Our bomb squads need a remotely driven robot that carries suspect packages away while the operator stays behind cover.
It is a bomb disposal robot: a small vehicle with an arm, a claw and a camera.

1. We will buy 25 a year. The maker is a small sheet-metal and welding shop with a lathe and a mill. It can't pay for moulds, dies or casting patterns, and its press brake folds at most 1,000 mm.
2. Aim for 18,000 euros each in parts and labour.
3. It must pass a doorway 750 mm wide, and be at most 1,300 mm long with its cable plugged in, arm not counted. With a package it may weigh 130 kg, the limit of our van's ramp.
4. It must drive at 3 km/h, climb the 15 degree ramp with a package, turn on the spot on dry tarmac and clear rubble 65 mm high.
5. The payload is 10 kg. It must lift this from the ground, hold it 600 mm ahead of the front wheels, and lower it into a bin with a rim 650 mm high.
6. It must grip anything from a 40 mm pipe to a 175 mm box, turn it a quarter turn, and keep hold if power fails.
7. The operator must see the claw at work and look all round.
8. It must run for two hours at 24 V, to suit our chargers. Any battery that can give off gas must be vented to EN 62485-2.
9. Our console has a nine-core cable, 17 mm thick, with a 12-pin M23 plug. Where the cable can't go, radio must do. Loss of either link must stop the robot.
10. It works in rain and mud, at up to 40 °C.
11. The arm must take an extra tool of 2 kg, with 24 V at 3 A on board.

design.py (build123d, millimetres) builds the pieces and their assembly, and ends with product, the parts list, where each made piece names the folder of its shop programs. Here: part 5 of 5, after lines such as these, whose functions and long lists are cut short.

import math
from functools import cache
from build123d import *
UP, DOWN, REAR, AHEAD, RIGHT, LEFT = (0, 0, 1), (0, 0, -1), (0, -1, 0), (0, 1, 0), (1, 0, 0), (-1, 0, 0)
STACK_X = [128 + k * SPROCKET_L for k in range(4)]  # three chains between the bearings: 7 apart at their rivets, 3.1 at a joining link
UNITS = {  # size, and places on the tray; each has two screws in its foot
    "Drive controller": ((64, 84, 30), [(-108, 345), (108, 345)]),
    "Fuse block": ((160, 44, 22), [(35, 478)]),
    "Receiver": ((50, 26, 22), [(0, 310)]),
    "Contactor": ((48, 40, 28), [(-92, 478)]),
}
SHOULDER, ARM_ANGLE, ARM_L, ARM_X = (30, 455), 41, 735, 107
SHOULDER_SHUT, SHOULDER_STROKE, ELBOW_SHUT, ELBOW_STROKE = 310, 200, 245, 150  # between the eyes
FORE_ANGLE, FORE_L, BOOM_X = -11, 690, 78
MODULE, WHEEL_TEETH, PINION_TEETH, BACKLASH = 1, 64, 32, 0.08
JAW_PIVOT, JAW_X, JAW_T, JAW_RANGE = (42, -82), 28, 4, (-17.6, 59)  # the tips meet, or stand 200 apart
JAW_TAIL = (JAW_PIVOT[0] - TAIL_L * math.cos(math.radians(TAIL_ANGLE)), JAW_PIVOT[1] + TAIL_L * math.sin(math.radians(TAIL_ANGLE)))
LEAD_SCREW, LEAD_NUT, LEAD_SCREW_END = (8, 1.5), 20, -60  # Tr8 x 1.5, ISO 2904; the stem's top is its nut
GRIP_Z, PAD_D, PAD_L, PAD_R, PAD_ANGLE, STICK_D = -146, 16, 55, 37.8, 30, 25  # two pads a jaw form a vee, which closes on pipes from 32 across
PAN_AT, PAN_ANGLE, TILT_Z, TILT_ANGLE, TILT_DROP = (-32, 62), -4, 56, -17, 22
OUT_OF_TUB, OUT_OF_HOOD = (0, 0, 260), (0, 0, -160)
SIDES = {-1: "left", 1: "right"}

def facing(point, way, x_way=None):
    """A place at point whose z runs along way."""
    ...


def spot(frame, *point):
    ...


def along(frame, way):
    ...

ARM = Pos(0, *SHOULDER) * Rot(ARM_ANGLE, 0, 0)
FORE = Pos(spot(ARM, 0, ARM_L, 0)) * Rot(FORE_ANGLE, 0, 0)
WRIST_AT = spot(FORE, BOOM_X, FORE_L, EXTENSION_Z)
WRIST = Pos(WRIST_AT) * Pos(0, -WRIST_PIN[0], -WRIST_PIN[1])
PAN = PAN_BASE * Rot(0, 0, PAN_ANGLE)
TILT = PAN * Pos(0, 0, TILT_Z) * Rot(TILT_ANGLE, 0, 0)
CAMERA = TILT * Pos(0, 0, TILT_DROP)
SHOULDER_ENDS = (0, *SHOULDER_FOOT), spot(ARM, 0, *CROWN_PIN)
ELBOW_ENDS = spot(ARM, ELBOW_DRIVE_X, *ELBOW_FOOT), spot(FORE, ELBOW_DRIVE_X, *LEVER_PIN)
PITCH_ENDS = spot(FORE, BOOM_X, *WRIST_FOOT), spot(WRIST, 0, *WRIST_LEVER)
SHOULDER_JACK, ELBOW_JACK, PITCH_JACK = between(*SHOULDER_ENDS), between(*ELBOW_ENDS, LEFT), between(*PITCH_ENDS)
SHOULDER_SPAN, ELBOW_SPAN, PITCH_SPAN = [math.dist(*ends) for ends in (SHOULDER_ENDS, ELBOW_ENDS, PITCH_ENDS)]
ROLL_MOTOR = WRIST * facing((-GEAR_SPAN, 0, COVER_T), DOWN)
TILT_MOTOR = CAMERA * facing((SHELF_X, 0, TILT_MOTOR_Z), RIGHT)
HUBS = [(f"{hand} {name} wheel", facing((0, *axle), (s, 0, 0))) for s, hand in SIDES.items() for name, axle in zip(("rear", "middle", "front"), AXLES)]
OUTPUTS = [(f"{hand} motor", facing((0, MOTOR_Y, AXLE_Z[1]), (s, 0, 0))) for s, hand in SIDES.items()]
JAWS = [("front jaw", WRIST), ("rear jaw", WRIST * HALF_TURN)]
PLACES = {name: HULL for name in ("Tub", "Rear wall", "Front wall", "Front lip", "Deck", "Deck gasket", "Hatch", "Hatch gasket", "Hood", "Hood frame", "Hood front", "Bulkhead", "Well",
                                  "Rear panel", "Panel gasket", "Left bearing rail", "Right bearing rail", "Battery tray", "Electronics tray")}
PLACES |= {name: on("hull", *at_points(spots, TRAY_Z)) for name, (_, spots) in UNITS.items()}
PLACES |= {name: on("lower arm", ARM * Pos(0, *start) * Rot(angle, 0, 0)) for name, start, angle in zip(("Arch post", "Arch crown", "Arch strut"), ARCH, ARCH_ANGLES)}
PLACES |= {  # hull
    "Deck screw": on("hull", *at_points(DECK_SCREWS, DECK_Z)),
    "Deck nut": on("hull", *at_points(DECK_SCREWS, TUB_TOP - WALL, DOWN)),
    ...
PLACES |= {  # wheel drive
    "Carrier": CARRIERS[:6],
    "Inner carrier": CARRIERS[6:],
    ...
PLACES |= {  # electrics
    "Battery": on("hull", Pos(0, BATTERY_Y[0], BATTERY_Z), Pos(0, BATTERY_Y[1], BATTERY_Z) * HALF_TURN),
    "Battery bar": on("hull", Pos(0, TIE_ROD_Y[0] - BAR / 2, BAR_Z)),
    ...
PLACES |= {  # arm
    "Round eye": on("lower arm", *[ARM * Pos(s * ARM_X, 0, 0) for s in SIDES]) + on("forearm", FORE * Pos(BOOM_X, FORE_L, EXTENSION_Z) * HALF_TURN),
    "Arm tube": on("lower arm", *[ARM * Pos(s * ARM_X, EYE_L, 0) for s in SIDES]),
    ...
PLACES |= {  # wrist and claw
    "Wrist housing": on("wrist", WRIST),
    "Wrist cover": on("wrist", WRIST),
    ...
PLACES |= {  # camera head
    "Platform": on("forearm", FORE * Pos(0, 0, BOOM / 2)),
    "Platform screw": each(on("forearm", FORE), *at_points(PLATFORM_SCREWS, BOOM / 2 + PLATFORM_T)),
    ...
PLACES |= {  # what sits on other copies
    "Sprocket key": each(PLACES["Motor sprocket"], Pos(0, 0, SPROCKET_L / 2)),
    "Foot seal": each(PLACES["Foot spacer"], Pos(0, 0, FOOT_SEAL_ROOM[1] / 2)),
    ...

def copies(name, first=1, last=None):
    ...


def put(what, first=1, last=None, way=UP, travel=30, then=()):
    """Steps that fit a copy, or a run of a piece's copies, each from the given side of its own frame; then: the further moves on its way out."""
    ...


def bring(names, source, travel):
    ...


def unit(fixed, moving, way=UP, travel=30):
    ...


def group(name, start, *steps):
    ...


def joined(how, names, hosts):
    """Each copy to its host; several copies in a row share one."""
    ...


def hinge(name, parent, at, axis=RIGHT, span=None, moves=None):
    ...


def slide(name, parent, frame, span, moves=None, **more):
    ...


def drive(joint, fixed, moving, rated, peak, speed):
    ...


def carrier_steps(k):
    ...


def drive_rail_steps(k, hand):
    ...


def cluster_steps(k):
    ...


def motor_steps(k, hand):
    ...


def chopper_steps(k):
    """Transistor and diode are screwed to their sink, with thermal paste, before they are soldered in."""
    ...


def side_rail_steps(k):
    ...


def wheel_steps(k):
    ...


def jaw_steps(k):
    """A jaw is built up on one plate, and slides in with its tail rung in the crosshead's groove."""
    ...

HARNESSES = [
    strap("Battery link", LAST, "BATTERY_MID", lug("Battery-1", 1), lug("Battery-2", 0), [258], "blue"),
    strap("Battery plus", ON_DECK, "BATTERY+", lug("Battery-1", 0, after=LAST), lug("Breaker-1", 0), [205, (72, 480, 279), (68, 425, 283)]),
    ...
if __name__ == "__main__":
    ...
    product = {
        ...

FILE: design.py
        "bodies": {body: [f"{name}-{k}" for name, spots in PLACES.items() for k, (owner, _) in enumerate(spots, 1) if owner == body]
                   for body in dict.fromkeys(owner for spots in PLACES.values() for owner, _ in spots)},
        # Welds are TIG. Clinch nuts and standoffs are pressed until the sheet flows into their grooves
        # Screws and plain nuts get a sealing thread locker, and the wrist's gears, the crosshead's stem and its lead screw are packed with grease
        # Outer carriers, chain doors, panel sockets, wrist cover and roll motor are bedded in non-setting sealant, which also fills the camera base's corners
        "joins": [
            *joined("weld", ["Rear wall-1", "Front wall-1", "Front lip-1"], ["Tub-1"]),
            *joined("weld", ["Front lip-1"], ["Front wall-1"]),
            *joined("weld", copies("Middle sprocket"), copies("Sprocket hub")),
            *joined("weld", copies("Drive sprocket"), copies("Sprocket hub")),
            *joined("weld", ["Camera back-1", "Camera front-1"], ["Camera cover-1"]),
            *joined("weld", ["Deck-1", "Hood frame-1", "Hood front-1", "Bulkhead-1", "Well-1"], ["Hood-1"]),
            *joined("weld", ["Bulkhead-1", "Hood front-1"], ["Well-1"]),
            *joined("weld", ["Hood frame-1", "Hood front-1", *copies("Rail step")], ["Deck-1"]),
            *joined("weld", copies("Rail strut"), copies("Side rail")),
            *joined("weld", copies("Rail tab"), copies("Side rail")),
            *joined("weld", copies("Rail foot"), copies("Rail strut")),
            *joined("weld", ["Round eye-1", "Elbow eye-1", "Tool bracket-1", *copies("Cross tube")], ["Arm tube-1"]),
            *joined("weld", ["Round eye-2", "Elbow eye-2", *copies("Cross tube")], ["Arm tube-2"]),
            *joined("weld", ["Tool bracket-1"], ["Elbow eye-1"]),
            *joined("weld", ["Arch post-1", "Arch strut-1"], copies("Cross tube")),
            *joined("weld", ["Arch post-1", "Arch strut-1", *copies("Crown lug")], ["Arch crown-1"]),
            *joined("weld", copies("Elbow lug"), ["Cross tube-2"]),
            *joined("weld", copies("Forearm eye") + copies("Elbow lever"), ["Torque tube-1"]),
            *joined("weld", ["Forearm eye-2", "Boom extension-1", *copies("Boom lug")], ["Boom-1"]),
            *joined("weld", ["Round eye-3"], ["Boom extension-1"]),
            *joined("press", copies("Deck nut") + copies("Foot nut") + copies("Door nut") + copies("Tie rod anchor"), ["Tub-1"]),
            *joined("press", copies("Nose nut"), ["Front lip-1"]),
            *joined("press", copies("Hatch nut"), ["Deck-1"]),
            *joined("press", copies("Tab nut"), copies("Rail step")[::-1]),
            *joined("press", copies("Panel nut", 1, 3), ["Hood frame-1"]),
            *joined("press", copies("Panel nut", 4), ["Rear wall-1"]),
            *joined("press", copies("Rail plug"), copies("Side rail")),
            *joined("press", copies("Hood nut"), ["Hood-1"]),
            *[join for name in ("Floor nut", "Mount nut") for join in joined("press", copies(name), ["Left bearing rail-1", "Right bearing rail-1"])],
            *joined("press", copies("Unit nut") + copies("Standoff"), ["Electronics tray-1"]),
            *joined("press", copies("Shelf nut"), ["Camera shelf-1"]),
            *joined("press", copies("Box nut"), ["Camera base-1"]),
            *joined("press", copies("Side nut"), ["Camera cover-1"]),
            *joined("press", copies("Axle bearing"), copies("Carrier") + copies("Inner carrier")),
            *joined("press", copies("Axle seal"), copies("Carrier")),
            *joined("press", copies("Roll seal"), ["Wrist cover-1"]),
            *joined("press", copies("Cheek dowel") + copies("Cover dowel"), ["Wrist housing-1"]),
            *joined("press", copies("Terminal boot"), copies("Terminal nut")),
            *joined("press", copies("Roll bearing"), ["Wrist housing-1"]),
            *joined("press", copies("Roll bearing ring"), ["Roll spindle-1"]),
            *joined("press", copies("Pan bearing"), ["Pan housing-1"]),
            *joined("press", copies("Pan bearing ring"), ["Pan spindle-1"]),
            *joined("press", copies("Pivot bush"), copies("Elbow eye") + copies("Round eye")),
            *joined("press", copies("Grease nipple"), copies("Elbow eye")),
            *joined("press", copies("Small bush"), copies("Jaw plate") + copies("Tilt cheek")),
            *joined("glue", copies("Jaw pad"), ["Rung-2", "Rung-3", "Rung-5", "Rung-6"]),
            *joined("glue", ["Camera window-1"], ["Camera front-1"]),
            *joined("solder", copies("Heat sink") + copies("Chopper transistor") + copies("Freewheel diode"), ["Control board-1"]),
        ],
        "joints": [
            *[hinge(body, "hull", spot(frame, 0, 0, STACK_X[1])) for body, frame in HUBS + OUTPUTS],
            hinge("shoulder", "hull", (0, *SHOULDER), span=(10 - ARM_ANGLE, 85 - ARM_ANGLE), moves="lower arm"),
            hinge("shoulder case", "hull", SHOULDER_ENDS[0], span=(-20, 28)),
            slide("shoulder rod", "shoulder case", SHOULDER_JACK, (SHOULDER_SHUT - SHOULDER_SPAN, SHOULDER_SHUT + SHOULDER_STROKE - SHOULDER_SPAN)),
            hinge("elbow", "lower arm", tuple(FORE.position), span=(-58, 42), moves="forearm"),  # the decoder ends it with the claw 150 from the hull: it folds fully only with the shoulder raised
            hinge("elbow case", "lower arm", ELBOW_ENDS[0], span=(-3, 9)),
            slide("elbow rod", "elbow case", ELBOW_JACK, (ELBOW_SHUT - ELBOW_SPAN, ELBOW_SHUT + ELBOW_STROKE - ELBOW_SPAN)),
            hinge("wrist", "forearm", WRIST_AT, span=(FORE_ANGLE, FORE_ANGLE + 90)),
            hinge("pitch case", "forearm", PITCH_ENDS[0], span=(-2, 2)),
            slide("pitch rod", "pitch case", PITCH_JACK, (-14, 86)),
            hinge("claw", "wrist", tuple(WRIST.position), UP, (-180, 180)),
            hinge("roll pinion", "wrist", tuple(ROLL_MOTOR.position), UP),
            hinge("grip", "claw", spot(JAWS[0][1], 0, *JAW_PIVOT), span=JAW_RANGE, moves="front jaw"),
            hinge("rear jaw", "claw", spot(JAWS[1][1], 0, *JAW_PIVOT), LEFT, (JAW_RANGE[0] - 0.1, JAW_RANGE[1] + 1)),
            slide("crosshead", "claw", WRIST, (-26, 7.2)),
            hinge("grip screw", "claw", tuple(WRIST.position), UP),
            slide("load", "claw", WRIST * facing((0, 0, GRIP_Z), DOWN), (0, 100), loose=True, after={"grip": JAW_RANGE[1]}),
            hinge("pan", "forearm", tuple(PAN.position), along(PAN, UP), (-175 - PAN_ANGLE, 175 - PAN_ANGLE)),
            # the decoder narrows the tilt by pan and elbow angle: with this elbow it is whole looking ahead, and at least 39 down to 25 up from the forearm all round
            hinge("tilt", "pan", tuple(TILT.position), along(PAN, RIGHT), (-90 - FORE_ANGLE - TILT_ANGLE, 30 - FORE_ANGLE - TILT_ANGLE), "camera"),
            hinge("tilt pinion", "camera", tuple(TILT_MOTOR.position), along(PAN, RIGHT)),
        ],
        "loops": [
            {"between": ["shoulder rod", "lower arm"], "at": SHOULDER_ENDS[1], "axis": RIGHT},
            {"between": ["elbow rod", "forearm"], "at": ELBOW_ENDS[1], "axis": RIGHT},
            {"between": ["pitch rod", "wrist"], "at": PITCH_ENDS[1], "axis": RIGHT},
            *[{"between": ["crosshead", body], "type": "slot", "along": AHEAD, "at": spot(frame, 0, *JAW_TAIL), "axis": RIGHT} for body, frame in JAWS],
        ],
        "couples": [  # the chains' ratios are those of their teeth, 24:12 and 15:15
            *[couple for k, hand in enumerate(SIDES.values(), 1) for couple in (
                {"follows": f"{hand} motor", "drive": f"{hand} middle wheel", "between": [f"Motor sprocket-{k}", f"Drive sprocket-{k}"], "belt": f"Motor chain-{k}"},
                {"follows": f"{hand} rear wheel", "drive": f"{hand} middle wheel", "between": [f"Axle sprocket-{k + 2}", f"Middle sprocket-{2 * k - 1}"], "belt": f"Axle chain-{2 * k - 1}"},
                {"follows": f"{hand} front wheel", "drive": f"{hand} middle wheel", "between": [f"Axle sprocket-{k}", f"Middle sprocket-{2 * k}"], "belt": f"Axle chain-{2 * k}"})],
            {"follows": "roll pinion", "drive": "claw", "ratio": -WHEEL_TEETH / PINION_TEETH, "between": ["Pinion-1", "Roll gear-1"]},
            {"follows": "grip screw", "drive": "crosshead", "ratio": -360 / LEAD_SCREW[1], "between": ["Grip rod-1", "Crosshead-1"]},
            {"follows": "tilt pinion", "drive": "tilt", "ratio": WHEEL_TEETH / PINION_TEETH, "between": ["Pinion-2", "Tilt gear-1"]},
        ],
        "rolls": {"along": AHEAD, "wheels": [[body, f"Tyre-{k}"] for k, (body, _) in enumerate(HUBS, 1)]},
        "drives": [  # only the wheels have brakes: an actuator's is its self-locking screw
            drive("left middle wheel", "Left gearmotor", "Left output", 33, 60, 360),
            drive("right middle wheel", "Right gearmotor", "Right output", 33, 60, 360),
            drive("shoulder", "Shoulder actuator", "Shoulder rod", 400, 520, 6),  # 700 at 10 degrees, 420 at 60 and 240 at 85, where the load asks 146
            drive("elbow", "Elbow actuator", "Elbow rod", 170, 290, 10),  # here and at wrist and grip, rated is what the shortest lever gives
            drive("wrist", "Wrist actuator", "Wrist rod", 33, 45, 15),
            drive("claw", "Roll motor", "Roll output", 9, 14, 30),
            drive("grip", "Grip actuator", "Grip rod", 15.2, 19.5, 14),
            drive("pan", "Pan motor", "Pan output", 3, 5, 12),
            drive("tilt", "Tilt motor", "Tilt output", 5, 8, 9),
        ],
        "tools": [{"on": "Claw head-1", "at": spot(WRIST, 0, 0, GRIP_Z), "payload_kg": 10}],
        "harnesses": HARNESSES,
        "order": sum([
            # hull and wheel drive
            [{"put": ["Tub-1"]}], put("Rear wall", way=REAR), put("Front wall", way=AHEAD, travel=50), put("Front lip"),
            put("Deck nut", 1, 5, travel=5, then=[(30, -20, 0), OUT_OF_TUB]), put("Deck nut", 6, travel=5, then=[(-30, -20, 0), OUT_OF_TUB]),
            *[put(name, travel=50, then=[OUT_OF_TUB]) for name in ("Foot nut", "Door nut")], put("Nose nut", travel=5, then=[(0, -30, 0), OUT_OF_TUB]), put("Tie rod anchor"), put("Panel nut", 4),
            put("Breather", 3), put("Breather nut", 3, travel=50, then=[OUT_OF_TUB]), *[carrier_steps(k) for k in range(1, 7)], put("Axle", travel=125),
            put("Axle key", 1, 3, RIGHT, 10, [(60, 0, 0), OUT_OF_TUB]), put("Axle key", 4, 6, RIGHT, 10, [(-60, 0, 0), OUT_OF_TUB]),
            put("Axle spacer", 1, 2, DOWN, 95), put("Axle sprocket", 1, 2, DOWN, 95), put("Axle spacer", 3, 4, DOWN, 70), put("Axle sprocket", 3, 4, DOWN, 70),
            put("Axle spacer", 5, 8, DOWN, 45), cluster_steps(1), cluster_steps(2),
            drive_rail_steps(1, "Left"), drive_rail_steps(2, "Right"), put("Floor screw"), *[put(name, 3, travel=35, then=[OUT_OF_TUB]) for name in ("End washer", "End screw")],
            motor_steps(1, "Left"), motor_steps(2, "Right"), put("Motor washer", travel=110), put("Motor screw", travel=115),
            [{"put": copies("Axle chain") + copies("Motor chain"), "in_place": "wound"}],  # each is laid on open and closed by a joining link with its clip toward the chain door
            put("Chain door", way=RIGHT), put("Door screw"), put("Wheel key", way=RIGHT), put("Hub", travel=80), put("Wheel washer"), put("Wheel nut"),
            # electrics
            put("Battery tray", travel=260), put("Tie rod"), put("Battery stop", travel=220), put("Tie rod nut", 1, 2, travel=200),
            put("Battery-1", travel=220), put("Battery-2", travel=220), put("Rubber mount"),
            group("board", "Control board-1", chopper_steps(1), chopper_steps(2)),
            group("tray", "Electronics tray-1", put("Unit nut"), put("Standoff", way=DOWN), *[put(name) for name in UNITS], put("Unit screw"),
                  bring(["@board"], UP, 30), put("Board screw")),
            bring(["@tray"], UP, 100), put("Tray screw"), put("Terminal nut", 7, 10, travel=15), put("Terminal boot", 7, 10, travel=15), put("Battery bar", travel=80), put("Tie rod nut", 3),
            # deck
            group("deck", "Hood-1", put("Bulkhead", way=DOWN, travel=110), put("Well", way=DOWN, travel=110), put("Hood front", way=AHEAD), put("Hood frame", way=REAR),
                  put("Deck", way=DOWN), put("Rail step"), put("Hatch nut"), put("Panel nut", 1, 3),
                  put("Hood nut", 1, 2, travel=40, then=[(30, 0, 0), OUT_OF_HOOD]), put("Hood nut", 3, travel=40, then=[(-30, 0, 0), OUT_OF_HOOD]),
                  put("Tab nut", 1, 2, travel=5, then=[(50, 0, 0)]), put("Tab nut", 3, travel=5, then=[(-50, 0, 0)]),
                  put("Well gland", then=[OUT_OF_HOOD]), put("Gland nut-1", then=[(0, -100, 0), (0, 0, 70)]), put("Hood gland"), put("Gland nut-2", then=[(30, 0, 0), OUT_OF_HOOD]),
                  put("Breather", 1, 2), put("Breather nut", 1, 2, travel=12, then=[OUT_OF_HOOD]), put("Breaker", travel=35, then=[OUT_OF_HOOD]), put("Breaker nut"),
                  *[put(name, 11, travel=15, then=[OUT_OF_HOOD]) for name in ("Terminal nut", "Terminal boot")],
                  *[group(f"foot spacer {k}", f"Foot spacer-{k}", put(f"Foot seal-{k}", way=DOWN)) + [{"put": [f"@foot spacer {k}"], "path": [(-8 * s, 0, 0), (0, 0, 80)]}]
                    for k, s in enumerate(SIDES, 1)],
                  unit("Shoulder actuator-1", "Shoulder rod-1", travel=90), put("Foot pin", travel=95), put("Clevis clip", 1, 2, LEFT)),
            put("Deck gasket"), put("Deck washer"), bring(["@deck"], UP, 100), put("Deck screw"),
            side_rail_steps(1), side_rail_steps(2), put("Foot screw"), put("Tab screw"), put("Rail plug", travel=15), *[wheel_steps(k) for k in range(1, 7)], put("Wheel bolt"),
            # rear panel: it goes on and off with rails and wheels in place
            group("panel", "Rear panel-1", unit("Charger socket-1", "Charger cap-1"), unit("Outlet-1", "Outlet cap-1"),
                  *[put(name) for name in ("Tether socket", "Arm socket", "Socket screw", "Blanking screw", "Stop button", "Key switch", "Switch nut")], put("Toggle", way=DOWN), put("Toggle nut")),
            put("Panel gasket", way=REAR), put("Panel washer"), bring(["@panel"], REAR, 80), put("Panel screw"),
            # lower arm
            group("lower arm", "Arm tube-1", bring(copies("Cross tube"), RIGHT, 30), put("Arm tube-2", way=RIGHT), put("Round eye", 1, 2, REAR), put("Elbow eye", way=AHEAD),
                  *[bring([name], along(ARM, UP), 40) for name in ("Arch post-1", "Arch strut-1", "Arch crown-1")],
                  put("Crown lug", way=DOWN), put("Elbow lug", way=DOWN), put("Tool bracket", way=LEFT), put("Pivot bush", 1, 8), put("Grease nipple"),
                  put("Shoulder shaft", travel=370), put("Pivot block", way=RIGHT, travel=70), put("Shaft clip", 1, 2, LEFT)),  # the shaft lines the blocks up before they are screwed down
            [{"put": ["@lower arm"], "path": [(0, 0, 12), along(SHOULDER_JACK, (0, 0, 60))]}], put("Block screw", travel=50), put("Eye bolt"),
            group("antenna", "Antenna plate-1", *[put(name) for name in ("Antenna mount", "Antenna nut", "Antenna spring", "Antenna rod", "Swivel clip")]),
            bring(["@antenna"], UP, 40), put("Plate screw", travel=50),
            put("Clevis pin-1", travel=45), put("Clevis clip", 3, 4, LEFT),
            # forearm
            group("forearm", "Torque tube-1", put("Forearm eye-1", way=LEFT), put("Forearm eye-2", way=RIGHT), put("Boom", way=AHEAD), put("Elbow lever", way=(0, 0.6, -0.8)),
                  put("Boom lug", way=DOWN), put("Boom extension", way=AHEAD, travel=120), put("Round eye-3", way=REAR), put("Pivot bush", 9, 10)),
            bring(["@forearm"], along(FORE, AHEAD), 60), put("Elbow shaft", way=DOWN, travel=280), put("Shaft clip-5", way=LEFT), put("Elbow nut"), put("Nut set screw"),
            unit("Elbow actuator-1", "Elbow rod-1", REAR, 110), put("Clevis pin", 2, 3, travel=45), put("Clevis clip", 5, 8, LEFT),
            # wrist and claw
            group("roll drive", "Wrist cover-1", put("Roll seal"), unit("Roll motor-1", "Roll output-1", DOWN), put("Face screw", 1, 4), put("Pinion-1"), put("Pinion set screw-1")),
            group("wrist", "Wrist housing-1", *[unit(f"Roll bearing-{k}", f"Roll bearing ring-{k}", travel=45) for k in (1, 2)], put("Keeper screw"), put("Cover dowel"),
                  put("Roll spindle", way=DOWN, travel=65), put("Claw head", way=DOWN), put("Head screw"), put("Roll gear", travel=35),
                  put("Cheek dowel", travel=40), put("Wrist cheek-1", way=LEFT), put("Wrist cheek-2", way=RIGHT), put("Cheek bolt", travel=50), put("Cheek nut"),
                  bring(["@roll drive"], UP, 30), put("Cover screw"), unit("Grip actuator-1", "Grip rod-1", travel=120), put("Hub set screw-1"),
                  put("Crosshead", way=DOWN, travel=100), put("Guide screw", travel=70), jaw_steps(1), jaw_steps(2), put("Jaw pin", travel=85), put("Pin clip", 1, 4, LEFT)),
            bring(["@wrist"], AHEAD, 70), put("Wrist pin", travel=50), put("Shaft clip", 3, 4, LEFT),
            group("pitch drive", "Push rod-1", unit("Wrist actuator-1", "Wrist rod-1", DOWN), put("Rod eye")),
            [{"put": ["@pitch drive"], "path": [(0, -30, -45), (120, 0, 0)]}], put("Link pin", travel=50), put("Pin clip", 5, 8, LEFT),
            # camera head
            group("pan spindle", "Pan spindle-1", *[unit(f"Pan bearing-{k}", f"Pan bearing ring-{k}", DOWN, 40) for k in (1, 2)], put("Spindle clip", way=LEFT)),
            group("pan", "Pan housing-1", bring(["@pan spindle"], along(PAN, UP), 40), unit("Pan motor-1", "Pan output-1", DOWN), put("Pan screw", 1, 4),
                  put("Spindle set screw"), put("Platform"), put("Pan screw", 5, 7), put("Pan post"), put("Hub set screw-2"), put("Tilt gear"), put("Gear screw")),
            [{"put": ["@pan"], "path": [along(FORE, (0, 0, 2)), along(FORE, (0, 130, 0))]}], put("Platform screw"),
            group("tilt drive", "Camera shelf-1", put("Shelf nut", travel=10), put("Camera"), put("Camera screw"), unit("Tilt motor-1", "Tilt output-1", DOWN, 60),
                  put("Face screw", 5, 6), put("Pinion-2"), put("Pinion set screw-2")),
            group("camera", "Camera base-1", put("Box nut", travel=10, then=[along(CAMERA, (0, 0, 130))]), put("Box gland"), put("Video gland"), put("Gland nut", 3), bring(["@tilt drive"], along(CAMERA, UP), 120),
                  put("Tilt cheek", way=DOWN), put("Small bush", 5, 6, travel=8), put("Cheek screw")),
            bring(["@camera"], along(CAMERA, UP), 60), put("Tilt pin", travel=55), put("Pin clip", 9, 10, LEFT),
            put("Face screw", 7, 8),  # the pinion is let down on a strip of paper in the mesh, and all four screws are tightened beside it
            group("camera cover", "Camera cover-1", put("Camera back", way=REAR), put("Camera front", way=AHEAD, travel=50),
                  put("Side nut", travel=10, then=[along(CAMERA, (0, 0, -80))]), put("Side screw"),
                  put("Camera window", way=REAR, then=[along(CAMERA, (0, 0, -130))]), put("Lamp"), put("Lamp nut")),
            bring(["@camera cover"], along(CAMERA, UP), 130), put("Box screw"),
            # the batteries are connected last, with the master switch off
            put("Arm plug"), unit("Tether plug-1", "Tether ring-1"), put("Terminal nut", 1, 6, travel=50), put("Terminal boot", 1, 6, travel=50),
            *[put(name, travel=15, then=[(0, 30, 0)]) for name in ("Hatch gasket", "Hatch washer", "Hatch")], put("Hatch screw"), put("Nose screw"), put("Bundle", way=RIGHT, travel=130),
        ], []),
        "show": [
            {"move": {"roll": 400, "shoulder": 25, "pan": 60, "tilt": 30}, "seconds": 1.5},
            {"move": {"wrist": 55, "claw": 90, "elbow": 15, "pan": -40}, "seconds": 1.2},
            {"move": {"shoulder": -19.2, "elbow": -11.2, "wrist": 30.4, "claw": 0, "pan": 0, "tilt": 5}, "seconds": 1.8},
            {"move": {"grip": JAW_RANGE[1]}, "seconds": 0.9},
            {"move": {"shoulder": -14.7, "elbow": -12.7, "wrist": 27.4, "load": 80}, "seconds": 0.8},
        ],
        "spec": {"grams": 105000, "volts": 24, "run_hours": 2},  # the mass is an estimate for the series
    }
